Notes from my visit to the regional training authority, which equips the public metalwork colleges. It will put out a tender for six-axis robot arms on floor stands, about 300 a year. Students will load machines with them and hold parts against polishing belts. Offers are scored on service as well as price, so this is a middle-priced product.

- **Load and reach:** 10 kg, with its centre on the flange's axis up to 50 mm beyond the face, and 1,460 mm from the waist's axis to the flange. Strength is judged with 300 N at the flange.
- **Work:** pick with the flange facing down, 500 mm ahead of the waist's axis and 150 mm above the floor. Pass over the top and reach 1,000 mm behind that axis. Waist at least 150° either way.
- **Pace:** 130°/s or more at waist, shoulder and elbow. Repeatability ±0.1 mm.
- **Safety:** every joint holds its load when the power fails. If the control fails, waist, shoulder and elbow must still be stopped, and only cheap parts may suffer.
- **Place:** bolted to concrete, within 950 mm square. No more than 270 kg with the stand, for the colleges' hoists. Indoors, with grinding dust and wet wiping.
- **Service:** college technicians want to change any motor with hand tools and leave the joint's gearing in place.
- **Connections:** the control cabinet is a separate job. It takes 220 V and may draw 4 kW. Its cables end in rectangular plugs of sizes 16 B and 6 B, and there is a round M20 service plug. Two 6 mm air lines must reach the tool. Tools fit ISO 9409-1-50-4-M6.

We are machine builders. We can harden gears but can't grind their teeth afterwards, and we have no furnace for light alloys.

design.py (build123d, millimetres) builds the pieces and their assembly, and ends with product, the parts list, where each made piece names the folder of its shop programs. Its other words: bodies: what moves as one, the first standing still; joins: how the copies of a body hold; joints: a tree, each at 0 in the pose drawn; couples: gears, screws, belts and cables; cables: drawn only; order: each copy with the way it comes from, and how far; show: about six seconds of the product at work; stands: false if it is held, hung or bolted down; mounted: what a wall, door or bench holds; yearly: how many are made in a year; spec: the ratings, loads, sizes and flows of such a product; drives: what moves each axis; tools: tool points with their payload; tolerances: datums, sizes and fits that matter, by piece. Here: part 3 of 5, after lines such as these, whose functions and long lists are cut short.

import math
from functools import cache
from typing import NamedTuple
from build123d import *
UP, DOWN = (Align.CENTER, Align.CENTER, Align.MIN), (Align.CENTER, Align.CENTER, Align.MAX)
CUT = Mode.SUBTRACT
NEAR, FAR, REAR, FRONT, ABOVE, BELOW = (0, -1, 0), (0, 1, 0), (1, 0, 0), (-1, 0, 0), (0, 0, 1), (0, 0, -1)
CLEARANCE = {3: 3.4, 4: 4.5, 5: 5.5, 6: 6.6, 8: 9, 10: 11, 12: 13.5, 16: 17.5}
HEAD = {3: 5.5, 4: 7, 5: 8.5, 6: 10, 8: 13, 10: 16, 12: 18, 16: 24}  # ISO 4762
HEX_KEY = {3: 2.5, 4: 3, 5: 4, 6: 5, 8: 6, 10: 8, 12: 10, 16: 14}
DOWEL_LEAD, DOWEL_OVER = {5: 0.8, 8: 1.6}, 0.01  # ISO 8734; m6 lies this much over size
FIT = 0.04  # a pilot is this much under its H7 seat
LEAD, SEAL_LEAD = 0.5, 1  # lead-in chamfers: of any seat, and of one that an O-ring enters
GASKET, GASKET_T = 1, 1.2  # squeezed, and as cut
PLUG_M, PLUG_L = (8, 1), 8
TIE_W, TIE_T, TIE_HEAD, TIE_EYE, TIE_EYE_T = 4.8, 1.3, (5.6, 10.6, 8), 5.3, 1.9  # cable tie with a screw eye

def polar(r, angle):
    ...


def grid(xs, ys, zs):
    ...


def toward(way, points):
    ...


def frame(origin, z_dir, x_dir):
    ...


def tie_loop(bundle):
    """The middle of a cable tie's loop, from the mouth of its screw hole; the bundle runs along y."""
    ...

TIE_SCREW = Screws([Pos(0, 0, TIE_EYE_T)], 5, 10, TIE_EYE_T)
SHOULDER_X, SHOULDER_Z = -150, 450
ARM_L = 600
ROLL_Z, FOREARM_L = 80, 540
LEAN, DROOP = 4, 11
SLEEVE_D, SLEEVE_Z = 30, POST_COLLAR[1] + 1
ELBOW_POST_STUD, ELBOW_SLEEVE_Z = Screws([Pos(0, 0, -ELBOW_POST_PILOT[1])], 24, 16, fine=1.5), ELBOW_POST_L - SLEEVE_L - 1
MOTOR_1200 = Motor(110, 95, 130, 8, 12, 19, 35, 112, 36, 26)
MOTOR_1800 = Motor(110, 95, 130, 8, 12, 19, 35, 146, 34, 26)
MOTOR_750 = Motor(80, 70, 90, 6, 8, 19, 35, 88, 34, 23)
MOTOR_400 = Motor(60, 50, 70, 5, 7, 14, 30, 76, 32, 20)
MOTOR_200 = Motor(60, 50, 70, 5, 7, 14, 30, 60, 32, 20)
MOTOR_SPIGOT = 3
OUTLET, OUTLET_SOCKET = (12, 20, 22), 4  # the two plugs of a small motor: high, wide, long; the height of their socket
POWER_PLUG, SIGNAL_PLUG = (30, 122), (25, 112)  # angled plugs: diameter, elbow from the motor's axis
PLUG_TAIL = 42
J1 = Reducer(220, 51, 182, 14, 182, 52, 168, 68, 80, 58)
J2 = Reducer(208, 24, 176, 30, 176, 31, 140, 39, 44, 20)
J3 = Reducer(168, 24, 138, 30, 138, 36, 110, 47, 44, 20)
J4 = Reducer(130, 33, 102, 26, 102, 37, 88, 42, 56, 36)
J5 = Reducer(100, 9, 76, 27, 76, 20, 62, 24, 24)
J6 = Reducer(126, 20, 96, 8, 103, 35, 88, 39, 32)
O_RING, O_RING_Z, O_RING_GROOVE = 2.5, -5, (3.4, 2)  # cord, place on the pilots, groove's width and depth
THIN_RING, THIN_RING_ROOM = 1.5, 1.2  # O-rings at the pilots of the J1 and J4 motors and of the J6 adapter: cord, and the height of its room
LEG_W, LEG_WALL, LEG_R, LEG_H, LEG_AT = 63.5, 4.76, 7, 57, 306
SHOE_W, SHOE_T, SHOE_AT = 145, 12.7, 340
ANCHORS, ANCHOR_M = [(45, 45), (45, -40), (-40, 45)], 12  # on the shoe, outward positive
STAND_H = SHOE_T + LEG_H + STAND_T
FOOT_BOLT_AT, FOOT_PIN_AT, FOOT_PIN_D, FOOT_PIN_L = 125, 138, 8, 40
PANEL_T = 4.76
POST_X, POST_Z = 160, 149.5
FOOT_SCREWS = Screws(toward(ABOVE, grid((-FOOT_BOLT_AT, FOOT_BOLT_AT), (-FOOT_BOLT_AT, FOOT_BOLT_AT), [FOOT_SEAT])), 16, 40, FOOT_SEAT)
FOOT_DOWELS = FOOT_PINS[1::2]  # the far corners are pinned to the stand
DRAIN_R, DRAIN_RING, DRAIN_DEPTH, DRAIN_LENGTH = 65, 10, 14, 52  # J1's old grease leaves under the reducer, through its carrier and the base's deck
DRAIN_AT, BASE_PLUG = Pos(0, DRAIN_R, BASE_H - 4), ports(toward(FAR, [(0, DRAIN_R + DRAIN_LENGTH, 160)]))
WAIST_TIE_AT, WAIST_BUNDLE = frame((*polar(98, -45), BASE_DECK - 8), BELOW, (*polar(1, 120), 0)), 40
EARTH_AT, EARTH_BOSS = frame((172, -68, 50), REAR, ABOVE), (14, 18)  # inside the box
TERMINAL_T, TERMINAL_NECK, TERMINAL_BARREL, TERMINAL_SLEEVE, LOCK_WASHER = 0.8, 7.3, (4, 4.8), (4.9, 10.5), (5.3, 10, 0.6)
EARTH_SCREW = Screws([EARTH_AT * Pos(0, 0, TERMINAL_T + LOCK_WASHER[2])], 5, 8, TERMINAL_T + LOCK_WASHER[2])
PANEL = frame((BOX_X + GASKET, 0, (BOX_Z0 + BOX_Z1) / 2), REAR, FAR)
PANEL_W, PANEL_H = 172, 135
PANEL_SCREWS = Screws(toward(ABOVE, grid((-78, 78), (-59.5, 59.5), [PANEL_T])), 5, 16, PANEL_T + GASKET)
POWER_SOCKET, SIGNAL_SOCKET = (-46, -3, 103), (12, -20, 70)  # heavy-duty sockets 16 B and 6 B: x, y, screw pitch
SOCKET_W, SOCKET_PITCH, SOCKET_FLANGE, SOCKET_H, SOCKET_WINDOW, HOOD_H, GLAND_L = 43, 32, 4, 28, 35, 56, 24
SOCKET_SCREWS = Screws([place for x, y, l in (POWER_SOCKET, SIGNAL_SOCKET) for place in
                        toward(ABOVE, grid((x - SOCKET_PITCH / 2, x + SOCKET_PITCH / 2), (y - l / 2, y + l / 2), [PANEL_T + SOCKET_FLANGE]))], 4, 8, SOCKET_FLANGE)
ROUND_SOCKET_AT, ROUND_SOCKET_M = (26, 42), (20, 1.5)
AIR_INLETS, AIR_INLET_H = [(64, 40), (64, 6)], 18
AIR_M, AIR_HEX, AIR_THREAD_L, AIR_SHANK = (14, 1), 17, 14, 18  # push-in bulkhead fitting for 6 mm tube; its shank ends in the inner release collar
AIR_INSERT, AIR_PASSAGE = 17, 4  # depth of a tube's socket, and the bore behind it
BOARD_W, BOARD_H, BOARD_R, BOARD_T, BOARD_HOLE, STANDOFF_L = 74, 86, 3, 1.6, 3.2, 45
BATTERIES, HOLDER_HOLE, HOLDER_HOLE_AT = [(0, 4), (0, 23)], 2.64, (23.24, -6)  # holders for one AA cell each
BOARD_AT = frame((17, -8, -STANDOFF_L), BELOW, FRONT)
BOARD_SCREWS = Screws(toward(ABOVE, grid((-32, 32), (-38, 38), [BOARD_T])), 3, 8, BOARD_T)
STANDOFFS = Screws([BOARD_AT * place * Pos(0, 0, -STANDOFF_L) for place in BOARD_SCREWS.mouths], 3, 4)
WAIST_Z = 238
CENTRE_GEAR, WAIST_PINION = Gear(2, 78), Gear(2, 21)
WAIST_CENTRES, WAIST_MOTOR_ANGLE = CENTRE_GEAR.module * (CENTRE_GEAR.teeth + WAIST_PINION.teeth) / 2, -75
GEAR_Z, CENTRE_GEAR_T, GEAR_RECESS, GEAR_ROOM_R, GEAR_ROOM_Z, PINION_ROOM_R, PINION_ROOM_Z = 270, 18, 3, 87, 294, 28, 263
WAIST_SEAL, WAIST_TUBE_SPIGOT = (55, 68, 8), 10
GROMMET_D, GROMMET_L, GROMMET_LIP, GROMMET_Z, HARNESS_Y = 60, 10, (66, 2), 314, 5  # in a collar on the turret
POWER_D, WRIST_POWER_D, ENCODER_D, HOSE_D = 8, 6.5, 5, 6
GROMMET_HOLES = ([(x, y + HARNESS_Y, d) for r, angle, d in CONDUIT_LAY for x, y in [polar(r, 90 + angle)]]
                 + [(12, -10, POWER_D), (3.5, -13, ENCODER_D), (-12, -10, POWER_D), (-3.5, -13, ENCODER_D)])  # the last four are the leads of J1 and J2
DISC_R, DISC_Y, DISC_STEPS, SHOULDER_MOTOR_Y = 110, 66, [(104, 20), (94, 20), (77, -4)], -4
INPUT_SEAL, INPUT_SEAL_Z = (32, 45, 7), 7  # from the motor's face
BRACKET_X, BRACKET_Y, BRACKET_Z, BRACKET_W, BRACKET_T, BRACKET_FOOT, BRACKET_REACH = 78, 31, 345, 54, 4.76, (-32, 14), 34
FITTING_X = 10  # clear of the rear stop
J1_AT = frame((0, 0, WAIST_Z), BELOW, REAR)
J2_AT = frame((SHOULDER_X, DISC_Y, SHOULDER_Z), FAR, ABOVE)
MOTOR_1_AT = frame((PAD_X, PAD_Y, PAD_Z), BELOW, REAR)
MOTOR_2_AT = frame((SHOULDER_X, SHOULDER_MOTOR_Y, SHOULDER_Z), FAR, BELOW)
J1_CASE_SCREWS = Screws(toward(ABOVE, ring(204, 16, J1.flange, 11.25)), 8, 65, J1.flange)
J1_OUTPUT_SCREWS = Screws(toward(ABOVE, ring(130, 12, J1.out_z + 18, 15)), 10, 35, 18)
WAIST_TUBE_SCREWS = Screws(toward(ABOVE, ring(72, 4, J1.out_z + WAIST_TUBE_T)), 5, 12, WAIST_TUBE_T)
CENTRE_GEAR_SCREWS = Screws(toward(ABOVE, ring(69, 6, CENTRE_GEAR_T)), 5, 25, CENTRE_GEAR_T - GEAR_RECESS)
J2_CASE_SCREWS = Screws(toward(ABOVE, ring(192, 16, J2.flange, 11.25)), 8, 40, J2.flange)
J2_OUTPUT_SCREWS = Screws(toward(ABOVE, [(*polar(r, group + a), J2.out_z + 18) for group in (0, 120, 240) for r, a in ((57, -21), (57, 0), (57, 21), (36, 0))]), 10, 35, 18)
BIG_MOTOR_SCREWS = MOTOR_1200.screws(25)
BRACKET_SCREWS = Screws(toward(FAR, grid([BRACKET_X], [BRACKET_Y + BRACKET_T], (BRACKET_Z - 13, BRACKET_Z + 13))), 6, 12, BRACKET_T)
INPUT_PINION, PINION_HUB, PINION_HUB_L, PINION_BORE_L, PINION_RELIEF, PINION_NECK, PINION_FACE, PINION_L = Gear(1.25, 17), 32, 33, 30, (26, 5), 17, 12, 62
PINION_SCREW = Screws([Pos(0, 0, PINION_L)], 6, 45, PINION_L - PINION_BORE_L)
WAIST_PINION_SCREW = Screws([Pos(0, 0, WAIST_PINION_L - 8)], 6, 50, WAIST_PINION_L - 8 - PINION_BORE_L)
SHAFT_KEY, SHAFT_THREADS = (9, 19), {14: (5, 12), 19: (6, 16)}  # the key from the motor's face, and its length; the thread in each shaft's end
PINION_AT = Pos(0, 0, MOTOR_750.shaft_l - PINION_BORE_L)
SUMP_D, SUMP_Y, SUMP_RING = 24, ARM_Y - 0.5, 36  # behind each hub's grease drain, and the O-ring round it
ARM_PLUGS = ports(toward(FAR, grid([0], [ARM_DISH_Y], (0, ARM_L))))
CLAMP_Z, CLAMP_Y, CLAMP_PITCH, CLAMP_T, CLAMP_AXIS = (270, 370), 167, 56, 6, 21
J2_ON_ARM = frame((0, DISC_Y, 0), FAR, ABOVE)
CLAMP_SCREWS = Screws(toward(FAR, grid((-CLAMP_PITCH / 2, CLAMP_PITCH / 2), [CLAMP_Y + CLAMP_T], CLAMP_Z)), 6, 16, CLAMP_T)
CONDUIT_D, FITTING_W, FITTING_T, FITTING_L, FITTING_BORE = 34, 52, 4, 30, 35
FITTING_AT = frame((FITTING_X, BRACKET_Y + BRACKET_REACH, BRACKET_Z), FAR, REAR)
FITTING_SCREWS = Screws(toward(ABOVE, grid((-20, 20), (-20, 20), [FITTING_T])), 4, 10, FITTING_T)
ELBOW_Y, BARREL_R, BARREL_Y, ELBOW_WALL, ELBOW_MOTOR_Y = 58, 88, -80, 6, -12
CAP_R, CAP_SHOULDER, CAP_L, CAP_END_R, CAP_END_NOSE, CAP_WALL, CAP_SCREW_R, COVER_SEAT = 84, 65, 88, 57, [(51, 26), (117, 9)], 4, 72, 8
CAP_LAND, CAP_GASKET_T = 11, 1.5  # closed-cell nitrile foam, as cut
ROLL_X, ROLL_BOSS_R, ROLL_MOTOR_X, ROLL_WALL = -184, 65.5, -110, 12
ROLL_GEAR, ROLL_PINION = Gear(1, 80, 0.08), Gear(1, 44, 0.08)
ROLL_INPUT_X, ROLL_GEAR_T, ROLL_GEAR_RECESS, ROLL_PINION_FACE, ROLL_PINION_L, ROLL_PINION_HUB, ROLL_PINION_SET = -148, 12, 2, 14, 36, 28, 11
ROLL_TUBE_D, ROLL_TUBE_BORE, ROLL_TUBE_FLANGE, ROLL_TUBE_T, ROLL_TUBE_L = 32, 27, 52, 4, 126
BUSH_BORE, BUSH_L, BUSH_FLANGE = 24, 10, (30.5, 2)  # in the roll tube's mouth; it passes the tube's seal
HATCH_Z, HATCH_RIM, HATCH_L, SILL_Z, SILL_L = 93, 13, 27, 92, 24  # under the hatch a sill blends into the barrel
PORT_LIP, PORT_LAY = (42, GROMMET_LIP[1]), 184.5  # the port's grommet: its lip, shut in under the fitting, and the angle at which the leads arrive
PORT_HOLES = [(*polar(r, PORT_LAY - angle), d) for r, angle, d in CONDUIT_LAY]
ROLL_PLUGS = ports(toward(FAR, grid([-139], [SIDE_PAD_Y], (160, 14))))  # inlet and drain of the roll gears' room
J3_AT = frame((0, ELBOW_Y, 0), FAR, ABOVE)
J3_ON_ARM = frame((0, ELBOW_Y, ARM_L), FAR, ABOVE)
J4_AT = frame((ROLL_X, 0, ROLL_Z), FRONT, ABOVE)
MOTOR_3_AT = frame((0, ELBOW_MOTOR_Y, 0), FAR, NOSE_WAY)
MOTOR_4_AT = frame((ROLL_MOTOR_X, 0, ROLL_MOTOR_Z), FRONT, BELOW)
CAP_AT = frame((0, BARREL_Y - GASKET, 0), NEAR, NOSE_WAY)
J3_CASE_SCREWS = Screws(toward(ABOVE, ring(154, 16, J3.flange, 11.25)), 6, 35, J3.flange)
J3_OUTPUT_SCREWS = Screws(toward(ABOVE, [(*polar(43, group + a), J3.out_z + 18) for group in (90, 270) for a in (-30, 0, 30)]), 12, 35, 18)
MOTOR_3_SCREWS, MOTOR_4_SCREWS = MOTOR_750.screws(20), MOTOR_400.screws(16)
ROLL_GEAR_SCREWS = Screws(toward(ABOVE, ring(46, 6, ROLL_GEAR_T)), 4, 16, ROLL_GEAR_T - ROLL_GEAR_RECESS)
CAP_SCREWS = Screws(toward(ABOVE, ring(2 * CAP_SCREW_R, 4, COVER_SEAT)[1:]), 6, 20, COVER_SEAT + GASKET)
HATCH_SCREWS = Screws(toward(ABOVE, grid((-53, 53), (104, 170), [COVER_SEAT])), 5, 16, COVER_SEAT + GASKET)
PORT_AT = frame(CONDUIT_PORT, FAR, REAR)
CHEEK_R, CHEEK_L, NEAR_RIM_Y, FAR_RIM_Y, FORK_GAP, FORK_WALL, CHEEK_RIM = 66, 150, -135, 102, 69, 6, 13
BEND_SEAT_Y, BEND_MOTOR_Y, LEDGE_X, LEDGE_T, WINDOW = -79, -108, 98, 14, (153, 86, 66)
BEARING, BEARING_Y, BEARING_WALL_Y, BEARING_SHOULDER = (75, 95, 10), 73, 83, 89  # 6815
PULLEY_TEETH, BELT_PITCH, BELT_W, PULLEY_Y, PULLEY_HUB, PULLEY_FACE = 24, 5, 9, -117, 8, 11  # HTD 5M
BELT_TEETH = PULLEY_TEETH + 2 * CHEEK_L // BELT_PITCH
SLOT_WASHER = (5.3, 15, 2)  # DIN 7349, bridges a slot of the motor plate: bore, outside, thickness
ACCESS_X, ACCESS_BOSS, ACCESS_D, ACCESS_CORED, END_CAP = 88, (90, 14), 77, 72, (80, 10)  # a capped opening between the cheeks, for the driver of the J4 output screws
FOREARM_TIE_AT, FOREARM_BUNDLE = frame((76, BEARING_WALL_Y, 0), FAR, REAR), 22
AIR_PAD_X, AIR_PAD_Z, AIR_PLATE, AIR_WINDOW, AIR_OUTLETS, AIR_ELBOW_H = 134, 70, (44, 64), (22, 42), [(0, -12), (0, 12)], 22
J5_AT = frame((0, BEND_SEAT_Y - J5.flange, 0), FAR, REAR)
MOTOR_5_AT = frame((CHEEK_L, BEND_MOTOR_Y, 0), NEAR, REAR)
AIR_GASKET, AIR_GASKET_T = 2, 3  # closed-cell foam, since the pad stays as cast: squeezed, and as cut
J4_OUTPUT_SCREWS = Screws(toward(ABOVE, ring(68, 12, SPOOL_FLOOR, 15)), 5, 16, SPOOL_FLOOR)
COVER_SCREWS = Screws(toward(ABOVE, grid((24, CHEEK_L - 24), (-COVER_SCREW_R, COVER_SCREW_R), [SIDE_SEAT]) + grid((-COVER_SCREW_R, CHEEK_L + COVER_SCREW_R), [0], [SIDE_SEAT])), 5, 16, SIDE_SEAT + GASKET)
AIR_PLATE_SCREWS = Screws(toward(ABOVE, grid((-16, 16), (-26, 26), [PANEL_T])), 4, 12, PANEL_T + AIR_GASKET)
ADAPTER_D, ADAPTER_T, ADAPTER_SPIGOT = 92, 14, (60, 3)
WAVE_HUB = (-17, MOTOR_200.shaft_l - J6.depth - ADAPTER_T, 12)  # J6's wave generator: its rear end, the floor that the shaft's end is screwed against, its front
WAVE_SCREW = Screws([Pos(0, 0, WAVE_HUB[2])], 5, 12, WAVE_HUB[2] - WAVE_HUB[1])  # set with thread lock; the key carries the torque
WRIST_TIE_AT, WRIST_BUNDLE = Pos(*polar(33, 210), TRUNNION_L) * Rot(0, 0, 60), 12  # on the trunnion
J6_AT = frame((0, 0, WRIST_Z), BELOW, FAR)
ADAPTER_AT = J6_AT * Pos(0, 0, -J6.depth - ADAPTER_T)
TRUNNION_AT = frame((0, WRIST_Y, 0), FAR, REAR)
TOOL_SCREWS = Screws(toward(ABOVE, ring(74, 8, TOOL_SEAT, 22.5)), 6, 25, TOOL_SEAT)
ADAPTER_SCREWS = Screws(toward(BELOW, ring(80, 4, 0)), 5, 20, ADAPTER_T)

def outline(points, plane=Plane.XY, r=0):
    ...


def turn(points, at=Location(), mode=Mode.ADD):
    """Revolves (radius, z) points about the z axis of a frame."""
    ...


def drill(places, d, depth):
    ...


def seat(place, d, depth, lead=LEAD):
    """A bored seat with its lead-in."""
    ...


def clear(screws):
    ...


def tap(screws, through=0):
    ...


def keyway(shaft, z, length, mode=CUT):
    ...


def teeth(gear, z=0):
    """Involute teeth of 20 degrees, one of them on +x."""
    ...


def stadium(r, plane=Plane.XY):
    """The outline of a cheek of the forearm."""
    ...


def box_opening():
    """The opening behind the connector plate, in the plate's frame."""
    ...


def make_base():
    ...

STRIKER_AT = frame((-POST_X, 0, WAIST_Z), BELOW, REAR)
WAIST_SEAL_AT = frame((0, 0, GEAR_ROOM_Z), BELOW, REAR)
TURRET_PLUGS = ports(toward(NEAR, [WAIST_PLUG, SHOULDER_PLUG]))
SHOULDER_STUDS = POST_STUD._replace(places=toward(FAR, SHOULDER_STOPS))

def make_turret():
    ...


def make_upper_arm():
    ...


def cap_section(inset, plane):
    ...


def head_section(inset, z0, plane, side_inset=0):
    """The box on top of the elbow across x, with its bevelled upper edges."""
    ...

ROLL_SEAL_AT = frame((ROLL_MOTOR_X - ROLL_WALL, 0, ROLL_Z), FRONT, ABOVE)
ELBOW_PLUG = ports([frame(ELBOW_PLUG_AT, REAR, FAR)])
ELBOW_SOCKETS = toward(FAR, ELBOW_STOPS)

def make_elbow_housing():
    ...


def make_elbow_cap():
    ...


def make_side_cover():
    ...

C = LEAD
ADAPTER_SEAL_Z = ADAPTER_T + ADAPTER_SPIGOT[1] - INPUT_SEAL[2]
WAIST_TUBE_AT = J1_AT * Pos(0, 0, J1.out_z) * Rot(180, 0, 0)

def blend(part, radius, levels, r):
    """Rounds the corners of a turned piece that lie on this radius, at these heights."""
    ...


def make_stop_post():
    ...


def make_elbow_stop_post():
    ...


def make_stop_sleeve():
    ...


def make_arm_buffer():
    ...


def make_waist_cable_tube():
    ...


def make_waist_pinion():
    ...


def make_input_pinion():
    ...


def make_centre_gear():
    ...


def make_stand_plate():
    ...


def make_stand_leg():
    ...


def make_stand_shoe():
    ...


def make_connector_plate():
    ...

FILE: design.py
def make_conduit_bracket():
    """A Z whose foot bears on y = 0, round the screws at x = 0."""
    t, (heel, toe), tip = BRACKET_T, BRACKET_FOOT, FITTING_X - BRACKET_X - BRACKET_W / 2
    with BuildPart() as part:
        with BuildSketch() as section:
            Polygon((toe, 0), (toe, t), (heel + t, t), (heel + t, BRACKET_REACH), (tip, BRACKET_REACH), (tip, BRACKET_REACH - t), (heel, BRACKET_REACH - t), (heel, 0), align=None)
            for corner, r in (((heel, 0), 2 * t), ((heel + t, t), t), ((heel + t, BRACKET_REACH), 2 * t), ((heel, BRACKET_REACH - t), t)):
                fillet(section.vertices().sort_by_distance(corner)[0], r)
        extrude(amount=BRACKET_W / 2, both=True)
        here = Pos(-BRACKET_X, -BRACKET_Y, -BRACKET_Z)
        clear(BRACKET_SCREWS.on(here))
        drill([here * FITTING_AT], FITTING_BORE, t)
        tap(FITTING_SCREWS.on(here * FITTING_AT), t)
    return part.part


def gasket(outer, inner, screws, land, thickness=GASKET_T, hole=0):
    with BuildPart() as part:
        with BuildSketch():
            add(outer)
            add(inner, mode=CUT)
            with Locations(*[(p.position.X, p.position.Y) for p in screws.places]):
                Circle(land)
            add(outer, mode=Mode.INTERSECT)
            with Locations(*[(p.position.X, p.position.Y) for p in screws.places]):
                Circle((hole or CLEARANCE[screws.m]) / 2, mode=CUT)
        extrude(amount=-thickness)
    return part.part


def make_connector_gasket():
    w, h = PANEL_W / 2, PANEL_H / 2
    return gasket(outline([(w, h), (-w, h), (-w, -h), (w, -h)], r=5), outline(box_opening(), r=6), PANEL_SCREWS, 6.5)


def make_cap_gasket():
    return gasket(cap_section(0.3, Plane.XY), cap_section(CAP_WALL + 2, Plane.XY), CAP_SCREWS, 9, CAP_GASKET_T, CAP_LAND + 0.4)

def make_rear_gasket():
    return gasket(head_section(1, HATCH_Z + 1, Plane.XY), head_section(ELBOW_WALL, HATCH_Z + 6, Plane.XY, HATCH_RIM - ELBOW_WALL), HATCH_SCREWS, 6.5)


def make_side_gasket():
    return gasket(stadium(CHEEK_R - 0.8), stadium(CHEEK_R - CHEEK_RIM), COVER_SCREWS, 6.5)


def make_air_gasket():
    with BuildSketch() as outer:
        RectangleRounded(*AIR_PLATE, 5)
    with BuildSketch() as inner:
        RectangleRounded(*AIR_WINDOW, 7)
    return gasket(outer.sketch, inner.sketch, AIR_PLATE_SCREWS, 4, AIR_GASKET_T)


def make_battery_board():
    with BuildPart() as part:
        with BuildSketch():
            RectangleRounded(BOARD_W, BOARD_H, BOARD_R)
        extrude(amount=BOARD_T)
        drill(BOARD_SCREWS.places, BOARD_HOLE, BOARD_T)
        drill([Pos(*at, BOARD_T) * Rot(0, 0, angle) * Pos(*HOLDER_HOLE_AT) for at in BATTERIES for angle in (0, 180)], HOLDER_HOLE, BOARD_T)
    return part.part


# ---------------------------------------------------------------- bought: servo motors
def motor_rooms(motor):
    """Radius of the stator and of the rotor, and where windings, brake and encoder lie."""
    return 0.4 * motor.side, 0.23 * motor.side, (-motor.body + 12, -motor.lug - 10), (-motor.body - motor.brake + 8, -motor.body - 4), (-motor.length + 5, -motor.length + 15)


def motor_outlets(motor):
    """Where the power lead and the encoder lead leave the motor, and which way."""
    (high, wide, long), z = OUTLET, -motor.body - motor.brake
    if motor == MOTOR_400:
        return [((motor.side / 2 + (high + OUTLET_SOCKET) / 2, y, z + long), ABOVE) for y in (-wide / 4, wide / 4)]
    if motor.side < 100:
        return [((motor.side / 2 + high, y, z + long / 2), REAR) for y in (-wide / 4, wide / 4)]
    return [((reach, -PLUG_TAIL, z), NEAR) for (_, reach), z in ((POWER_PLUG, 14 - motor.body), (SIGNAL_PLUG, 14 - motor.length))]


def plug_seat(motor, which):
    """Where a small motor's plug meets its socket."""
    return Plane((motor.side / 2 + OUTLET_SOCKET, (which - 0.5) * OUTLET[1] / 2, OUTLET[2] / 2 - motor.body - motor.brake), FAR, REAR)


def plug_nose(motor, which, mode):
    """Keyed by one cut corner, which differs between the two plugs."""
    way = 2 * which - 1
    extrude(outline([(-3, -7 * way), (3, -7 * way), (3, 4 * way), (0, 7 * way), (-3, 7 * way)], plug_seat(motor, which)), OUTLET_SOCKET - 1, dir=FRONT, mode=mode)


def open_motor_trim(motor):
    """What shows on the two open motors: the encoder cap's ribs on J1, its ears and screws on J2, and the name plate on its land."""
    s, cap_r, cap_z = motor.side, 0.39 * motor.side, -motor.body - motor.brake
    with BuildPart() as part:
        with Locations((0, 0, cap_z)):
            if motor == MOTOR_1200:
                with PolarLocations(cap_r - 1, 27, 30, 300, endpoint=True):
                    Box(4, s / 36, motor.cap - 4, align=DOWN)
            else:
                with PolarLocations(cap_r + 4.5, 4, 45):
                    Cylinder(5.5, 6, align=DOWN)
                    Cylinder(HEAD[3] / 2, 9, align=DOWN)
        with Locations(frame((0, -s / 2, -motor.lug - 34), NEAR, ABOVE)):
            Box(56, 0.36 * s, 1, align=UP)
            Box(46, 0.3 * s, 1.5, align=UP)
    return part.part


def motor_housing(motor):
    s, r = motor.side, motor.pcd / 2 - HEAD[motor.m] / 2 - 1.5
    stator, _, windings, brake, encoder = motor_rooms(motor)
    flute = s - 2 * (motor.pcd / math.sqrt(8) - HEAD[motor.m] / 2 - 1)
    with BuildPart() as part:
        with BuildSketch():
            RectangleRounded(s, s, s / 14)
        extrude(amount=-motor.lug)
        with BuildSketch() as fluted:
            Rectangle(s, s)
            with GridLocations(s, s, 2, 2):
                RectangleRounded(flute, flute, flute / 4, mode=CUT)
            with PolarLocations(s / 2, 4):
                with GridLocations(0, 0.44 * s, 1, 2):
                    Circle(s / 45, mode=CUT)
        extrude(amount=-motor.body)
        with BuildSketch(Plane.XY.offset(-motor.body)):  # finned brake housing
            Rectangle(s - 2, s - 2)
            Circle(r, mode=Mode.INTERSECT)
            with PolarLocations(r, 4, 45):
                with GridLocations(0, s / 14, 1, 3):
                    Rectangle(s / 14, s / 36, mode=CUT)
        extrude(amount=-motor.brake)
        if motor == MOTOR_1800:  # the body's section goes on over the brake, behind a seam
            extrude(Pos(0, 0, -motor.body - 1) * fluted.sketch, 1 - motor.brake)
        turn([(0, 0), ((motor.pilot - FIT) / 2, 0), ((motor.pilot - FIT) / 2, MOTOR_SPIGOT - C), ((motor.pilot - FIT) / 2 - C, MOTOR_SPIGOT), (0, MOTOR_SPIGOT)])
        turn([(0, -motor.body), (0.39 * s, -motor.body), (0.38 * s, 4 - motor.length), (0.38 * s - 4, -motor.length), (0, -motor.length)])  # encoder cap
        if s < 100:
            with Locations((s / 2 + OUTLET_SOCKET, 0, -motor.body - motor.brake)):
                Box(OUTLET_SOCKET + 3, OUTLET[1], OUTLET[2], align=(Align.MAX, Align.CENTER, Align.MIN))
            for which in (0, 1):
                plug_nose(motor, which, CUT)
        else:
            for ((_, _, z), _), (d, _) in zip(motor_outlets(motor), (POWER_PLUG, SIGNAL_PLUG)):
                with Locations((s / 2 + 5, 0, z)):
                    Box(28, d + 8, 26, align=(Align.MAX, Align.CENTER, Align.CENTER))
            add(open_motor_trim(motor))
            if motor == MOTOR_1200:  # fins on the brake housing's flats too
                with Locations((0, 0, -motor.body)):
                    with PolarLocations(s / 2, 2, 90):
                        with GridLocations(0, s / 14, 1, 5):
                            Box(s / 14, s / 36, motor.brake, align=DOWN, mode=CUT)
        for radius, (z0, z1) in ((stator, windings), (0.33 * s, brake), (0.22 * s, encoder)):
            drill([Pos(0, 0, z1)], 2 * radius, z1 - z0)
        drill([Pos(0, 0, MOTOR_SPIGOT)], motor.shaft + 0.2, MOTOR_SPIGOT - encoder[0])
        clear(motor.screws(0))
    return part.part


def plain_ring(outer, inner, span):
    with BuildPart() as part:
        turn([(inner, span[0]), (outer, span[0]), (outer, span[1]), (inner, span[1])])
    return part.part


def motor_stator(motor):
    stator, rotor, windings, _, _ = motor_rooms(motor)
    return plain_ring(stator, rotor + 0.6, windings)


def motor_brake(motor):
    return plain_ring(0.33 * motor.side, motor.shaft / 2 + 0.5, motor_rooms(motor)[3])


def motor_encoder(motor):
    return plain_ring(0.22 * motor.side, motor.shaft / 2 + 0.5, motor_rooms(motor)[4])


def motor_rotor(motor):
    _, rotor, (z0, z1), _, (end, _) = motor_rooms(motor)
    r = motor.shaft / 2 - 0.01
    with BuildPart() as part:
        turn([(0, end + 2), (r, end + 2), (r, z0 + 1), (rotor, z0 + 1), (rotor, z1 - 1), (r, z1 - 1), (r, motor.shaft_l - C), (r - C, motor.shaft_l), (0, motor.shaft_l)])
        keyway(motor.shaft, *SHAFT_KEY, Mode.ADD)
        drill([Pos(0, 0, motor.shaft_l)], *SHAFT_THREADS[motor.shaft])
    return part.part


def small_plug(motor, which):
    """A latching plug."""
    with BuildPart() as part:
        with BuildSketch(plug_seat(motor, which)):
            RectangleRounded(OUTLET[1] / 2 - 0.6, OUTLET[2], 1.5)
        extrude(amount=OUTLET[0] - OUTLET_SOCKET)
        plug_nose(motor, which, Mode.ADD)
    return part.part


def motor_plug(motor, which):
    """An angled round plug with its coupling nut, and the socket's dust cap on its strap."""
    d, reach = (POWER_PLUG, SIGNAL_PLUG)[which]
    z, root, r = motor_outlets(motor)[which][0][2], motor.side / 2 + 5, d / 2
    with BuildPart() as part:
        turn([(0, root), (r, root), (r, root + 10), (r + 2.5, root + 11), (r + 2.5, root + 27), (r, root + 28), (r, root + 36), (r - 2, root + 37), (r - 2, reach), (0, reach)], frame((0, 0, z), REAR, FAR))
        with Locations((reach, 0, z)):
            Sphere(r - 1)
        turn([(0, 0), (r - 2.5, 0), (r - 2.5, 18), (r + 1, 19), (r + 1, 31), (r - 3, 32), (r - 4, PLUG_TAIL), (0, PLUG_TAIL)], frame((reach, 0, z), NEAR, REAR))
        for at, grip, length in ((frame((root + 11, 0, z), REAR, FAR), r + 2.5, 16), (frame((reach, -19, z), NEAR, REAR), r + 1, 12)):  # ribs of the two nuts
            with Locations(at):
                with PolarLocations(grip, 12, 15):
                    Box(2, 2, length, align=UP)
        with Locations(frame((root + 20, r + 1, z + d + 4), FAR, REAR)):
            Cylinder(r + 3, 9, align=UP)
        with Locations((root + 20, r + 1, z)):
            Box(6, 2, d, align=(Align.CENTER, Align.MIN, Align.MIN))
    return part.part


# ---------------------------------------------------------------- bought: reducers
def reducer_case(unit, screws, tapped=None):
    floor, pilot, hub = 12 - unit.depth, (unit.pilot - FIT) / 2, unit.hub / 2 + 0.1
    (wide, deep), nose, edge = O_RING_GROOVE, (unit.nose - FIT) / 2, 2 if unit in (J3, J4) else C
    notch = [(pilot, O_RING_Z - wide / 2), (unit.pilot / 2 - deep, O_RING_Z - wide / 2), (unit.pilot / 2 - deep, O_RING_Z + wide / 2), (pilot, O_RING_Z + wide / 2)] if unit not in (J5, J6) else []
    with BuildPart() as part:
        turn([(hub, -unit.depth), (pilot - 1, -unit.depth), (pilot, 1 - unit.depth), *notch, (pilot, 0), (unit.od / 2 - C, 0), (unit.od / 2, C), (unit.od / 2, unit.flange - edge), (unit.od / 2 - edge, unit.flange),
              (nose, unit.flange), (nose, unit.nose_z - C), (nose - C, unit.nose_z), (unit.out / 2 + 0.1, unit.nose_z), (unit.out / 2 + 0.1, floor), (hub, floor)])
        clear(screws)
        if tapped:
            tap(tapped)
            drill([frame((0, 0, -unit.depth), BELOW, REAR)], ADAPTER_SPIGOT[0], ADAPTER_SPIGOT[1] + THIN_RING_ROOM)
        if unit is J1:
            drill([Pos(0, -DRAIN_R, floor)], 12, floor + unit.depth)
    return part.part


def reducer_output(unit, top, *screws):
    floor, r, hub = 12.2 - unit.depth, (unit.out - FIT) / 2, unit.hub / 2 + 0.1
    with BuildPart() as part:
        turn([(hub, floor), (r, floor), (r, unit.out_z - C), (r - C, unit.out_z), (unit.bore / 2, unit.out_z), (unit.bore / 2, top), (hub, top)])
        if unit is J1:
            seat(Pos(0, 0, unit.out_z), unit.bore, WAIST_TUBE_SPIGOT, SEAL_LEAD)
            drill([Pos(0, -DRAIN_R, unit.out_z)], BASE_PLUG.tap_drill, unit.out_z - floor)
        for group in screws:
            tap(group)
    return part.part


def hollow_input(unit, z0, z1, screws):
    r = (unit.hub - FIT) / 2
    with BuildPart() as part:
        turn([(unit.bore / 2, z0), (r - C, z0), (r, z0 + C), (r, z1), (unit.bore / 2, z1)])
        tap(screws)
    return part.part


SPLINE_Z = (-24, -15, -3)  # the hub's end, and from where to where its teeth run
CENTRE_GEAR_ON_J1 = frame((0, 0, WAIST_Z - GEAR_Z + GEAR_RECESS), BELOW, (*polar(1, -WAIST_MOTOR_ANGLE), 0)) * Rot(0, 0, 180 / CENTRE_GEAR.teeth)
ROLL_GEAR_ON_J4 = frame((0, 0, ROLL_X - ROLL_INPUT_X + ROLL_GEAR_RECESS), BELOW, REAR) * Rot(0, 0, 180 / ROLL_GEAR.teeth)
J1_INPUT_SCREWS, J4_INPUT_SCREWS = CENTRE_GEAR_SCREWS.on(CENTRE_GEAR_ON_J1), ROLL_GEAR_SCREWS.on(ROLL_GEAR_ON_J4)
J4_FLANGE_SCREWS, J6_FLANGE_SCREWS = J4_OUTPUT_SCREWS.on(Pos(0, 0, J4.out_z)), TOOL_SCREWS.on(Pos(0, 0, J6.out_z))
J6_BACK_SCREWS = ADAPTER_SCREWS.on(J6_AT.inverse() * ADAPTER_AT)
PULLEY_L = PULLEY_HUB + PULLEY_FACE + 3
J5_PULLEY_Z = PULLEY_Y - BEND_SEAT_Y + J5.flange


def make_spline_hub():
    with BuildPart() as part:
        turn([(13, SPLINE_Z[0]), (J2.hub / 2, SPLINE_Z[0]), (J2.hub / 2, SPLINE_Z[2]), (0, SPLINE_Z[2]), (0, SPLINE_Z[1]), (13, SPLINE_Z[1])])
        extrude(teeth(INPUT_PINION._replace(thinner=-0.08), SPLINE_Z[1]), SPLINE_Z[2] - SPLINE_Z[1], dir=ABOVE, mode=CUT)
    return part.part


def make_bend_input():
    with BuildPart() as part:
        end = J5_PULLEY_Z - PULLEY_L
        turn([(0, end), (6.5, end), (6.99, end + C), (6.99, J5_PULLEY_Z), (J5.hub / 2, J5_PULLEY_Z), (J5.hub / 2, 4), (0, 4)])
        keyway(14, end + 2, PULLEY_L - 3, Mode.ADD)
    return part.part


def make_flange_input():
    """Its hub reaches back through the adapter's seal, and is drawn onto the shaft's end."""
    (rear, floor, front), r, shaft = WAVE_HUB, (J6.hub - FIT) / 2, MOTOR_200.shaft / 2
    with BuildPart() as part:
        turn([(shaft + C, rear), (r - 0.7, rear), (r, rear + 2), (r, front), (0, front), (0, floor), (shaft, floor), (shaft, rear + C)])
        keyway(MOTOR_200.shaft, rear, floor - rear)
        clear(WAVE_SCREW)
    return part.part


# ---------------------------------------------------------------- bought: belt, bearing, seals
PULLEY_R = PULLEY_TEETH * BELT_PITCH / (2 * math.pi)
BELT_BACK, BELT_LAND, BELT_TOOTH = 1.17, 0.57, [(0.58, 1.94), (1.07, 1.61), (1.44, 0.97), (1.8, 0)]


def make_pulley():
    r = PULLEY_R - BELT_LAND
    with BuildPart() as part:
        turn([(7, 0), (14.5, 0), (14.5, PULLEY_HUB), (21, PULLEY_HUB), (21, PULLEY_HUB + 1.5), (r, PULLEY_HUB + 1.5), (r, PULLEY_L - 1.5), (21, PULLEY_L - 1.5), (21, PULLEY_L), (7, PULLEY_L)])
        with BuildSketch(Plane.XY.offset(PULLEY_HUB + 1.5)):
            with PolarLocations(r, PULLEY_TEETH):
                RectangleRounded(4.4, 3.7, 1.4)
        extrude(amount=PULLEY_FACE, mode=CUT)
        keyway(14, 0, PULLEY_L)
        drill([frame((14.5, 0, PULLEY_HUB / 2), REAR, FAR)], 5, 7)
    return part.part


def make_belt():
    def point(s, h):
        """s along the pitch line from the top of the first pulley, h outside it."""
        for start, way in ((0, 1), (CHEEK_L, -1)):
            if s < CHEEK_L:
                return start + way * s, way * (PULLEY_R + h)
            s -= CHEEK_L
            if s < math.pi * PULLEY_R or way < 0:
                return start + way * (CHEEK_L + (PULLEY_R + h) * math.sin(s / PULLEY_R)), way * (PULLEY_R + h) * math.cos(s / PULLEY_R)
            s -= math.pi * PULLEY_R

    tooth = [(-u, depth) for u, depth in BELT_TOOTH[::-1]] + BELT_TOOTH
    inside = [point((k * BELT_PITCH + u) % (BELT_TEETH * BELT_PITCH), -BELT_LAND - depth) for k in range(BELT_TEETH) for u, depth in tooth]
    with BuildPart() as part:
        extrude(stadium(PULLEY_R + BELT_BACK), BELT_W)
        extrude(outline(inside), BELT_W, dir=ABOVE, mode=CUT)
    return part.part


def make_bearing_inner():
    return plain_ring(BEARING[0] / 2 + 3, BEARING[0] / 2, (0, BEARING[2]))


def make_bearing_outer():
    return plain_ring(BEARING[1] / 2, BEARING[0] / 2 + 3.05, (0, BEARING[2]))


def lip_seal(size):
    """Its back lies on z = 0, and its lip looks toward +z."""
    r, h, w = size[0] / 2, (size[1] - size[0]) / 2, size[2]
    section = [(0.93, 0), (1, 0.1), (1, 0.9), (0.93, 1), (0.76, 1), (0.72, 0.28), (0.35, 0.28), (0.35, 0.95), (0.23, 0.95), (0, 0.72), (0.22, 0)]
    with BuildPart() as part:
        turn([(r + a * h, b * w) for a, b in section])
    return part.part


def make_end_cap():
    r, w = END_CAP[0] / 2, END_CAP[1]
    with BuildPart() as part:
        turn([(0, 0), (r - C, 0), (r, -C), (r, 1 - w), (r - C, -w), (r - 2.5, -w), (r - 2.5, -2), (0, -2)])
    return part.part


def o_ring(bore, cord=O_RING):
    with BuildPart() as part:
        Torus((bore + cord) / 2, cord / 2)
    return part.part


O_RINGS = {  # bore and cord
    **{f"J{k} O-ring": (unit.pilot - 2 * O_RING_GROOVE[1], O_RING) for k, unit in enumerate((J1, J2, J3, J4), 1)},
    "Waist tube O-ring": (J1.bore - 2 * O_RING_GROOVE[1], O_RING), "Hub O-ring": (SUMP_RING, O_RING), "Drain O-ring": (DRAIN_RING, O_RING),
    "J1 motor O-ring": (MOTOR_1200.pilot - 4, THIN_RING), "J4 motor O-ring": (MOTOR_400.pilot, THIN_RING), "Adapter O-ring": (ADAPTER_SPIGOT[0] - 4, THIN_RING),
}


# ---------------------------------------------------------------- bought: connectors, fittings, fasteners
def socket_housing(pitch):
    with BuildPart() as part:
        with BuildSketch():
            RectangleRounded(SOCKET_W, pitch + 12, 4)
        extrude(amount=SOCKET_FLANGE)
        with BuildSketch():
            RectangleRounded(SOCKET_W, pitch - 10, 5)
        extrude(amount=SOCKET_H)
        Box(SOCKET_WINDOW - 4, pitch - 24, PANEL_T + 3, align=DOWN)  # contact insert
        drill([Pos(x, y, SOCKET_FLANGE) for x, y, _ in grid((-SOCKET_PITCH / 2, SOCKET_PITCH / 2), (-pitch / 2, pitch / 2), [0])], CLEARANCE[4], SOCKET_FLANGE)
    return part.part


def socket_levers(pitch):
    reach = pitch / 2 - 19
    with BuildPart() as part:
        for way in (FRONT, REAR):
            with BuildSketch(Plane.YZ.offset(way[0] * SOCKET_W / 2)):
                with Locations((-reach, SOCKET_H + 8), (reach, SOCKET_H + 8)):
                    Circle(11)
                    Circle(5, mode=CUT)
                with Locations((0, SOCKET_H - 4)):
                    SlotCenterToCenter(2 * reach, 7)
                with Locations((-reach, SOCKET_H - 8), (reach, SOCKET_H - 8)):
                    SlotCenterToCenter(12, 12, rotation=90)
            extrude(amount=2.5, dir=way)
        with Locations((0, -reach - 20, SOCKET_H + 14), (0, reach + 20, SOCKET_H + 14)):
            Cylinder(3.5, SOCKET_W + 5, rotation=(0, 90, 0))
        with Locations(*grid((-SOCKET_W / 2 - 1.25, SOCKET_W / 2 + 1.25), (-reach - 14, reach + 14), [SOCKET_H + 13])):
            Box(2.5, 14, 6)
    return part.part


def socket_hood(pitch):
    with BuildPart() as part:
        for z, w, l in ((SOCKET_H, SOCKET_W, pitch - 10), (SOCKET_H + HOOD_H - 16, SOCKET_W, pitch - 16), (SOCKET_H + HOOD_H, SOCKET_W - 3, 0.55 * pitch)):
            with BuildSketch(Plane.XY.offset(z)):
                RectangleRounded(w, l, 5)
        loft(ruled=True)
    return part.part


def socket_gland(d):
    with BuildPart() as part:
        with BuildSketch():
            RegularPolygon(d / 2, 6)
        extrude(amount=5)
        turn([(0, 0), (d / 2 - 4, 0), (d / 2 - 4, GLAND_L - 3), (d / 2 - 7, GLAND_L), (0, GLAND_L)])
        with BuildSketch(Plane.XY.offset(10)):
            RegularPolygon(d / 2, 6)
        extrude(amount=10)
    return part.part


def grommet(bore, lip_size, holes):
    """Slit, and larger than its bore, which closes it on the leads."""
    r, (lip, t) = bore / 2, lip_size
    with BuildPart() as part:
        turn([(0, -GROMMET_L), (r - 0.5, -GROMMET_L), (r + 0.5, 2 - GROMMET_L), (r + 0.5, 0), (lip / 2, 0), (lip / 2, t), (0, t)])
        for x, y, d in holes:
            drill([Pos(x, y, t)], d, GROMMET_L + t)
    return part.part


def make_end_bush():
    r, (flange, t) = ROLL_TUBE_BORE / 2 + 0.05, BUSH_FLANGE
    with BuildPart() as part:
        turn([(BUSH_BORE / 2, -BUSH_L), (r - C, -BUSH_L), (r, 1 - BUSH_L), (r, 0), (flange / 2, 0), (flange / 2, t), (BUSH_BORE / 2, t)])
        blend(part, BUSH_BORE / 2, [t], t + C)
    return part.part


def cable_tie(bundle):
    """Closed round a bundle along y; the back of its eye seats toward -x."""
    r, (high, wide, long) = bundle / 2, TIE_HEAD
    with BuildPart() as part:
        with Locations((-r - TIE_T / 2, 0, -r - high / 2)):
            Box(long, wide, high)
            fillet(part.edges().filter_by(Axis.Z), long / 5)
            fillet(part.faces().sort_by(Axis.Z)[0].edges(), TIE_T / 3)
            Box(2 * TIE_T, TIE_W + 0.6, high, mode=CUT)
            Box(TIE_T, TIE_W, high)  # the tail, cut flush
        with BuildSketch(Plane.XZ):
            for size, mode in ((r + TIE_T, Mode.ADD), (r, CUT)):
                Circle(size, mode=mode)
                Rectangle(size, size, align=Align.MAX, mode=mode)
        extrude(amount=TIE_W / 2, both=True)
        with BuildSketch(Plane((-r - TIE_T / 2 - long / 2, 0, -r - high - TIE_EYE), FAR, REAR)):
            Circle(TIE_EYE)
            Rectangle(1.4 * TIE_EYE, TIE_EYE + 1, align=(Align.CENTER, Align.MIN))
            Circle(TIE_EYE / 2, mode=CUT)
        extrude(amount=TIE_EYE_T)
    return part.part


def dowel(d, length):
    """ISO 8734, from its leading end up."""
    lead, r = DOWEL_LEAD[d], (d + DOWEL_OVER) / 2
    with BuildPart() as part:
        turn([(0, 0), (r - lead * math.tan(math.radians(15)), 0), (r, lead), (r, length), (0, length)])
        fillet(part.edges().filter_by(GeomType.CIRCLE).sort_by(Axis.Z)[-1], 0.08 * d)
    return part.part


def make_ring_terminal():
    d, length = TERMINAL_BARREL
    with BuildPart() as part:
        with BuildSketch():
            Circle(4.75)
            Rectangle(TERMINAL_NECK - 0.2, 0.85 * d, align=(Align.MIN, Align.CENTER))
            Circle(LOCK_WASHER[0] / 2, mode=CUT)
        extrude(amount=TERMINAL_T)
        turn([(d / 2 - TERMINAL_T, 0), (d / 2, 0), (d / 2, length), (d / 2 - TERMINAL_T, length)], frame((TERMINAL_NECK - TERMINAL_T, 0, d / 2), REAR, FAR))
    return part.part


def make_terminal_sleeve():
    r, (d, length) = TERMINAL_BARREL[0] / 2, TERMINAL_SLEEVE
    with BuildPart() as part:
        turn([(r, 0), (d / 2, 0), (d / 2, length), (r, length)], frame((TERMINAL_NECK, 0, r), REAR, FAR))
    return part.part


def make_lock_washer():
    return plain_ring(LOCK_WASHER[1] / 2, LOCK_WASHER[0] / 2, (0, LOCK_WASHER[2]))


def make_slot_washer():
    return plain_ring(SLOT_WASHER[1] / 2, SLOT_WASHER[0] / 2, (-SLOT_WASHER[2], 0))


def make_round_socket():
    r = ROUND_SOCKET_M[0] / 2
    with BuildPart() as part:
        turn([(0, -12), (r, -12), (r, 0), (17, 0), (17, 3), (15, 4), (15, 11), (13, 13), (10, 13), (10, 6), (0, 6)])
    return part.part


def bulkhead_stud():
    """An air fitting's hexagon and threaded shank, with the socket of the hose inside the arm."""
    r, collar = AIR_M[0] / 2, 2 - AIR_SHANK
    with BuildPart() as part:
        with BuildSketch():
            RegularPolygon(AIR_HEX / 2, 6, major_radius=False)
        extrude(amount=6)
        turn([(0, -AIR_SHANK), (6, -AIR_SHANK), (6, collar), (4.5, collar), (4.5, -AIR_THREAD_L), (r, -AIR_THREAD_L), (r, 0), (0, 0)])
        drill(toward(BELOW, [(0, 0, -AIR_SHANK)]), HOSE_D, AIR_INSERT)
    return part.part


def make_air_inlet():
    with BuildPart() as part:
        add(bulkhead_stud())
        turn([(0, 0), (6, 0), (6, 14), (4.5, 14), (4.5, 16), (6.5, 16), (6.5, AIR_INLET_H), (0, AIR_INLET_H)])
        drill([Pos(0, 0, AIR_INLET_H)], HOSE_D, AIR_INSERT)
        Hole(AIR_PASSAGE / 2)
    return part.part


def make_air_elbow():
    reach = AIR_INSERT + AIR_PASSAGE
    with BuildPart() as part:
        add(bulkhead_stud())
        Cylinder(4.5, AIR_ELBOW_H, align=UP)
        turn([(0, -6), (6, -6), (6, reach - 3), (6.5, reach - 3), (6.5, reach), (0, reach)], frame((0, 0, AIR_ELBOW_H), REAR, FAR))
        drill(toward(BELOW, [(0, 0, -AIR_SHANK)]), AIR_PASSAGE, AIR_SHANK + AIR_ELBOW_H + 1)
        mouth = frame((reach, 0, AIR_ELBOW_H), REAR, FAR)
        drill([mouth], HOSE_D, AIR_INSERT)
        drill([mouth], AIR_PASSAGE, reach)
    return part.part


def make_conduit_fitting():
    with BuildPart() as part:
        with BuildSketch():
            RectangleRounded(FITTING_W, FITTING_W, 6)
        extrude(amount=FITTING_T)
        turn([(0, 0), (21, 0), (21, 12), (22.5, 13), (22.5, FITTING_L - 2), (20, FITTING_L), (0, FITTING_L)])
        Hole(FITTING_BORE / 2)
        clear(FITTING_SCREWS)
    return part.part


def make_conduit_clamp():
    with BuildPart() as part:
        with BuildSketch(Plane.XZ):
            Rectangle(CLAMP_PITCH + 16, CLAMP_T, align=(Align.CENTER, Align.MIN))
            Rectangle(2 * CLAMP_AXIS, CLAMP_AXIS, align=(Align.CENTER, Align.MIN))
            with Locations((0, CLAMP_AXIS)):
                Circle(CLAMP_AXIS)
                Circle(FITTING_BORE / 2, mode=CUT)
        extrude(amount=10, both=True)
        drill([Pos(x, 0, CLAMP_T) for x in (-CLAMP_PITCH / 2, CLAMP_PITCH / 2)], CLEARANCE[6], CLAMP_T)
    return part.part


def make_standoff():
    with BuildPart() as part:
        with BuildSketch():
            RegularPolygon(2.75, 6, major_radius=False)
        extrude(amount=STANDOFF_L)
        Cylinder(1.5, STANDOFFS.length, align=DOWN)
        drill([Pos(0, 0, STANDOFF_L)], 3, 9)
    return part.part


def make_anchor():
    """A sleeve anchor with its washer and nut; the part in the floor is left off"""
    with BuildPart() as part:
        Cylinder(12, 2.5, align=UP)
        with BuildSketch():
            RegularPolygon(HEAD[ANCHOR_M] / 2, 6, major_radius=False)
        extrude(amount=13)
        turn([(0, -SHOE_T), (ANCHOR_M / 2, -SHOE_T), (ANCHOR_M / 2, 23), (ANCHOR_M / 2 - 1, 24), (0, 24)])
    return part.part


def make_grease_plug():
    with BuildPart() as part:
        Cylinder(PLUG_M[0] / 2, PLUG_L, align=DOWN)  # the thread tapers 1 in 16 and goes in with sealant
        chamfer(part.edges().filter_by(GeomType.CIRCLE), 0.6)
        with BuildSketch():
            RegularPolygon(2, 6, major_radius=False)
        extrude(amount=-4, mode=CUT)
    return part.part


@cache
def cap_screw(m, length):
    with BuildPart() as part:
        turn([(0, -length), (m / 2 - C, -length), (m / 2, C - length), (m / 2, 0), (HEAD[m] / 2, 0), (HEAD[m] / 2, 0.9 * m), (0.45 * HEAD[m], m), (0, m)])
        with BuildSketch(Plane.XY.offset(m)):
            RegularPolygon(HEX_KEY[m] / 2, 6, major_radius=False)
        extrude(amount=-0.55 * m, mode=CUT)
    return part.part


@cache
def set_screw(m, length):
    with BuildPart() as part:
        turn([(0, -length), (m / 2 - 0.6, -length), (m / 2, 0.6 - length), (m / 2, 0), (0, 0)])
        with BuildSketch():
            RegularPolygon(m / 4, 6, major_radius=False)
        extrude(amount=-0.39 * length, mode=CUT)
    return part.part


# ---------------------------------------------------------------- the links, as drawn
BASE = TURRET = Pos(0, 0, STAND_H)
ARM = TURRET * Pos(SHOULDER_X, 0, SHOULDER_Z) * Rot(0, LEAN, 0)
ELBOW = ARM * Pos(0, 0, ARM_L) * Rot(0, -DROOP, 0)
FOREARM = WRIST = ELBOW * Pos(-FOREARM_L, 0, ROLL_Z)

R1, R2, R3, R4, R5, R6 = TURRET * J1_AT, TURRET * J2_AT, ELBOW * J3_AT, ELBOW * J4_AT, FOREARM * J5_AT, WRIST * J6_AT
M1, M2, M3, M4, M5, M6 = TURRET * MOTOR_1_AT, TURRET * MOTOR_2_AT, ELBOW * MOTOR_3_AT, ELBOW * MOTOR_4_AT, FOREARM * MOTOR_5_AT, WRIST * ADAPTER_AT
M1_SHAFT = M1 * Rot(0, 0, 180 - WAIST_MOTOR_ANGLE)  # a tooth of the pinion points at the centre gear
J3_ON_ITS_ARM = ARM * J3_ON_ARM
PLATE, FLANGE = BASE * PANEL, R6 * Pos(0, 0, J6.out_z)
CORNERS = [Rot(0, 0, angle) for angle in range(0, 360, 90)]
POSTS = [BASE * Pos(POST_X, 0, POST_Z), TURRET * STRIKER_AT, *SHOULDER_STUDS.on(TURRET).places, *[ELBOW * at for at in ELBOW_SOCKETS]]
TIES = [BASE * WAIST_TIE_AT, FOREARM * FOREARM_TIE_AT, WRIST * TRUNNION_AT * WRIST_TIE_AT]
SOCKETS = [PLATE * Pos(x, y, PANEL_T) for x, y, _ in (POWER_SOCKET, SIGNAL_SOCKET)]
GLAND_AT = Pos(0, 0, SOCKET_H + HOOD_H)
PULLEYS = [FOREARM * frame((x, PULLEY_Y, 0), NEAR, REAR) for x in (0, CHEEK_L)]
BEARING_AT = FOREARM * frame((0, BEARING_Y, 0), FAR, REAR)
CLAMPS = [ARM * frame((0, CLAMP_Y, z), FAR, REAR) for z in CLAMP_Z]

FITTINGS = [TURRET * FITTING_AT, ELBOW * PORT_AT]
GREASE_PLUGS = [place for plugs, link in ((TURRET_PLUGS, TURRET), (BASE_PLUG, BASE), (ELBOW_PLUG, ELBOW), (ARM_PLUGS, ARM), (ROLL_PLUGS, ELBOW)) for place in plugs.on(link).places]
SEALS = [M2 * Pos(0, 0, INPUT_SEAL_Z), M3 * Pos(0, 0, INPUT_SEAL_Z), ELBOW * ROLL_SEAL_AT * Pos(0, 0, -INPUT_SEAL[2]), M6 * Pos(0, 0, ADAPTER_SEAL_Z)]


def fitted(screws, *frames):
    return [at * place * cap_screw(screws.m, screws.length) for at in frames for place in screws.places]


if __name__ == "__main__":
    shoe, leg, anchor, post, sleeve = make_stand_shoe(), make_stand_leg(), make_anchor(), make_stop_post(), make_stop_sleeve()
    standoff, air_inlet, air_elbow, clamp, fitting = make_standoff(), make_air_inlet(), make_air_elbow(), make_conduit_clamp(), make_conduit_fitting()
    input_pinion, spline_hub, input_seal, pulley = make_input_pinion(), make_spline_hub(), lip_seal(INPUT_SEAL), make_pulley()
    side_cover, side_gasket, grease_plug, rings = make_side_cover(), make_side_gasket(), make_grease_plug(), {name: o_ring(*size) for name, size in O_RINGS.items()}
    elbow_post, arm_buffer, foot_dowel, slot_washer = make_elbow_stop_post(), make_arm_buffer(), dowel(FOOT_PIN_D, FOOT_PIN_L), make_slot_washer()
    assembly = Compound(children=[
        Pos(0, 0, SHOE_T + LEG_H) * make_stand_plate(),  # Stand plate-1
        *[corner * Pos(LEG_AT, LEG_AT, SHOE_T) * leg for corner in CORNERS],  # Stand leg
        *[corner * Pos(SHOE_AT, SHOE_AT, 0) * shoe for corner in CORNERS],  # Stand shoe
        *[corner * Pos(SHOE_AT + x, SHOE_AT + y, SHOE_T) * anchor for corner in CORNERS for x, y in ANCHORS],  # Floor anchor
        BASE * make_base(),  # Base-1
        *fitted(FOOT_SCREWS, BASE),  # Foot screw
        *[BASE * at * Pos(0, 0, -FOOT_PIN_L) * foot_dowel for at in FOOT_DOWELS],  # Foot dowel
        BASE * DRAIN_AT * Pos(0, 0, -O_RING_GROOVE[1] / 2) * rings["Drain O-ring"],  # Drain O-ring-1
        BASE * EARTH_AT * make_ring_terminal(),  # Earth terminal-1
        BASE * EARTH_AT * make_terminal_sleeve(),  # Earth terminal sleeve-1
        BASE * EARTH_AT * Pos(0, 0, TERMINAL_T) * make_lock_washer(),  # Earth lock washer-1
        *fitted(EARTH_SCREW, BASE),  # Earth screw
        PLATE * make_connector_plate(),  # Connector plate-1
        PLATE * make_connector_gasket(),  # Connector gasket-1
        *fitted(PANEL_SCREWS, PLATE),  # Connector plate screw
        SOCKETS[0] * socket_housing(POWER_SOCKET[2]),  # Power socket-1
        SOCKETS[0] * socket_levers(POWER_SOCKET[2]),  # Power socket levers-1
        SOCKETS[0] * socket_hood(POWER_SOCKET[2]),  # Power plug hood-1
        SOCKETS[0] * GLAND_AT * socket_gland(38),  # Power plug gland-1
        SOCKETS[1] * socket_housing(SIGNAL_SOCKET[2]),  # Encoder socket-1
        SOCKETS[1] * socket_levers(SIGNAL_SOCKET[2]),  # Encoder socket levers-1
        SOCKETS[1] * socket_hood(SIGNAL_SOCKET[2]),  # Encoder plug hood-1
        SOCKETS[1] * GLAND_AT * socket_gland(32),  # Encoder plug gland-1
        *fitted(SOCKET_SCREWS, PLATE),  # Socket screw
        PLATE * Pos(*ROUND_SOCKET_AT, PANEL_T) * make_round_socket(),  # Brake release socket-1
        *[PLATE * Pos(*at, PANEL_T) * air_inlet for at in AIR_INLETS],  # Air inlet
        *[PLATE * place * standoff for place in STANDOFFS.places],  # Standoff
        PLATE * BOARD_AT * make_battery_board(),  # Encoder battery board-1
        *fitted(BOARD_SCREWS, PLATE * BOARD_AT),  # Board screw
        *[at * post for at in POSTS[:4]],  # Stop post
        *[at * elbow_post for at in POSTS[4:]],  # Elbow stop post
        *[at * Pos(0, 0, SLEEVE_Z) * sleeve for at in POSTS[:2]],  # Stop buffer
        *[at * Pos(0, 0, z) * arm_buffer for posts, z in ((POSTS[2:4], SLEEVE_Z), (POSTS[4:], ELBOW_SLEEVE_Z)) for at in posts],  # Arm buffer
        TIES[0] * frame(tie_loop(WAIST_BUNDLE), REAR, ABOVE) * cable_tie(WAIST_BUNDLE),  # Waist tie-1
        TIES[1] * frame(tie_loop(FOREARM_BUNDLE), REAR, ABOVE) * cable_tie(FOREARM_BUNDLE),  # Forearm tie-1
        TIES[2] * frame(tie_loop(WRIST_BUNDLE), REAR, ABOVE) * cable_tie(WRIST_BUNDLE),  # Wrist tie-1
        *fitted(TIE_SCREW, *TIES),  # Tie screw

        TURRET * make_turret(),  # Turret-1
        R1 * reducer_case(J1, J1_CASE_SCREWS),  # J1 reducer case-1
        R1 * reducer_output(J1, 30.2, J1_OUTPUT_SCREWS, WAIST_TUBE_SCREWS),  # J1 reducer carrier-1
        R1 * hollow_input(J1, WAIST_Z - GEAR_Z, 30, J1_INPUT_SCREWS),  # J1 reducer input-1
        R1 * Pos(0, 0, O_RING_Z) * rings["J1 O-ring"],  # J1 O-ring-1
        *fitted(J1_CASE_SCREWS, R1),  # J1 case screw
        *fitted(J1_OUTPUT_SCREWS, R1),  # J1 carrier screw
        R1 * CENTRE_GEAR_ON_J1 * make_centre_gear(),  # Centre gear-1
        *fitted(J1_INPUT_SCREWS, R1),  # Centre gear screw
        BASE * WAIST_TUBE_AT * make_waist_cable_tube(),  # Waist cable tube-1
        BASE * WAIST_TUBE_AT * Pos(0, 0, WAIST_TUBE_SPIGOT / 2) * rings["Waist tube O-ring"],  # Waist tube O-ring-1
        TURRET * Pos(0, 0, GROMMET_Z) * grommet(GROMMET_D, GROMMET_LIP, GROMMET_HOLES),  # Harness grommet-1
        *fitted(WAIST_TUBE_SCREWS, R1),  # Waist tube screw
        TURRET * WAIST_SEAL_AT * Pos(0, 0, -WAIST_SEAL[2]) * lip_seal(WAIST_SEAL),  # Waist shaft seal-1
        M1 * motor_housing(MOTOR_1200),  # J1 motor housing-1
        M1 * motor_stator(MOTOR_1200),  # J1 motor stator-1
        M1_SHAFT * motor_rotor(MOTOR_1200),  # J1 motor rotor-1
        M1 * motor_brake(MOTOR_1200),  # J1 motor brake-1
        M1 * motor_encoder(MOTOR_1200),  # J1 motor encoder-1
        M1 * motor_plug(MOTOR_1200, 0),  # J1 power plug-1
        M1 * motor_plug(MOTOR_1200, 1),  # J1 encoder plug-1
        M1 * Pos(0, 0, MOTOR_SPIGOT + THIN_RING_ROOM - THIN_RING / 2) * rings["J1 motor O-ring"],  # J1 motor O-ring-1
        *fitted(BIG_MOTOR_SCREWS, M1),  # J1 motor screw
        M1_SHAFT * PINION_AT * make_waist_pinion(),  # Waist pinion-1
        *fitted(WAIST_PINION_SCREW, M1_SHAFT * PINION_AT),  # Waist pinion screw
        TURRET * Pos(BRACKET_X, BRACKET_Y, BRACKET_Z) * make_conduit_bracket(),  # Conduit bracket-1
        *fitted(BRACKET_SCREWS, TURRET),  # Bracket screw
        *[at * fitting for at in FITTINGS],  # Conduit fitting
        *fitted(FITTING_SCREWS, *FITTINGS),  # Fitting screw
        *[at * grease_plug for at in GREASE_PLUGS],  # Grease plug

        R2 * reducer_case(J2, J2_CASE_SCREWS),  # J2 reducer case-1
        ARM * J2_ON_ARM * reducer_output(J2, 6, J2_OUTPUT_SCREWS),  # J2 reducer carrier-1
        M2 * Pos(0, 0, DISC_Y - SHOULDER_MOTOR_Y) * spline_hub,  # J2 reducer input-1
        R2 * Pos(0, 0, O_RING_Z) * rings["J2 O-ring"],  # J2 O-ring-1
        *fitted(J2_CASE_SCREWS, R2),  # J2 case screw
        M2 * motor_housing(MOTOR_1800),  # J2 motor housing-1
        M2 * motor_stator(MOTOR_1800),  # J2 motor stator-1
        M2 * motor_rotor(MOTOR_1800),  # J2 motor rotor-1
        M2 * motor_brake(MOTOR_1800),  # J2 motor brake-1
        M2 * motor_encoder(MOTOR_1800),  # J2 motor encoder-1
        M2 * motor_plug(MOTOR_1800, 0),  # J2 power plug-1
        M2 * motor_plug(MOTOR_1800, 1),  # J2 encoder plug-1
        *fitted(BIG_MOTOR_SCREWS, M2),  # J2 motor screw
        *[at * PINION_AT * input_pinion for at in (M2, M3)],  # Input pinion
        *fitted(PINION_SCREW, M2 * PINION_AT, M3 * PINION_AT),  # Input pinion screw
        *[at * input_seal for at in SEALS],  # Shaft seal
        ARM * make_upper_arm(),  # Upper arm-1
        *[ARM * at * Pos(0, 0, unit.out_z + O_RING_GROOVE[1] - O_RING / 2) * rings["Hub O-ring"] for at, unit in ((J2_ON_ARM, J2), (J3_ON_ARM, J3))],  # Hub O-ring
        *fitted(J2_OUTPUT_SCREWS, ARM * J2_ON_ARM),  # J2 carrier screw
        *[at * clamp for at in CLAMPS],  # Conduit clamp
        *fitted(CLAMP_SCREWS, ARM),  # Clamp screw

        ELBOW * make_elbow_housing(),  # Elbow housing-1
        FITTINGS[1] * Pos(0, 0, -PORT_LIP[1]) * grommet(FITTING_BORE, PORT_LIP, PORT_HOLES),  # Elbow grommet-1
        R3 * reducer_case(J3, J3_CASE_SCREWS),  # J3 reducer case-1
        J3_ON_ITS_ARM * reducer_output(J3, 6, J3_OUTPUT_SCREWS),  # J3 reducer carrier-1
        M3 * Pos(0, 0, ELBOW_Y - ELBOW_MOTOR_Y) * spline_hub,  # J3 reducer input-1
        R3 * Pos(0, 0, O_RING_Z) * rings["J3 O-ring"],  # J3 O-ring-1
        *fitted(J3_CASE_SCREWS, R3),  # J3 case screw
        *fitted(J3_OUTPUT_SCREWS, J3_ON_ITS_ARM),  # J3 carrier screw
        M3 * motor_housing(MOTOR_750),  # J3 motor housing-1
        M3 * motor_stator(MOTOR_750),  # J3 motor stator-1
        M3 * motor_rotor(MOTOR_750),  # J3 motor rotor-1
        M3 * motor_brake(MOTOR_750),  # J3 motor brake-1
        M3 * motor_encoder(MOTOR_750),  # J3 motor encoder-1
        M3 * small_plug(MOTOR_750, 0),  # J3 power plug-1
        M3 * small_plug(MOTOR_750, 1),  # J3 encoder plug-1
        *fitted(MOTOR_3_SCREWS, M3),  # J3 motor screw
        ELBOW * CAP_AT * make_elbow_cap(),  # Elbow motor cover-1
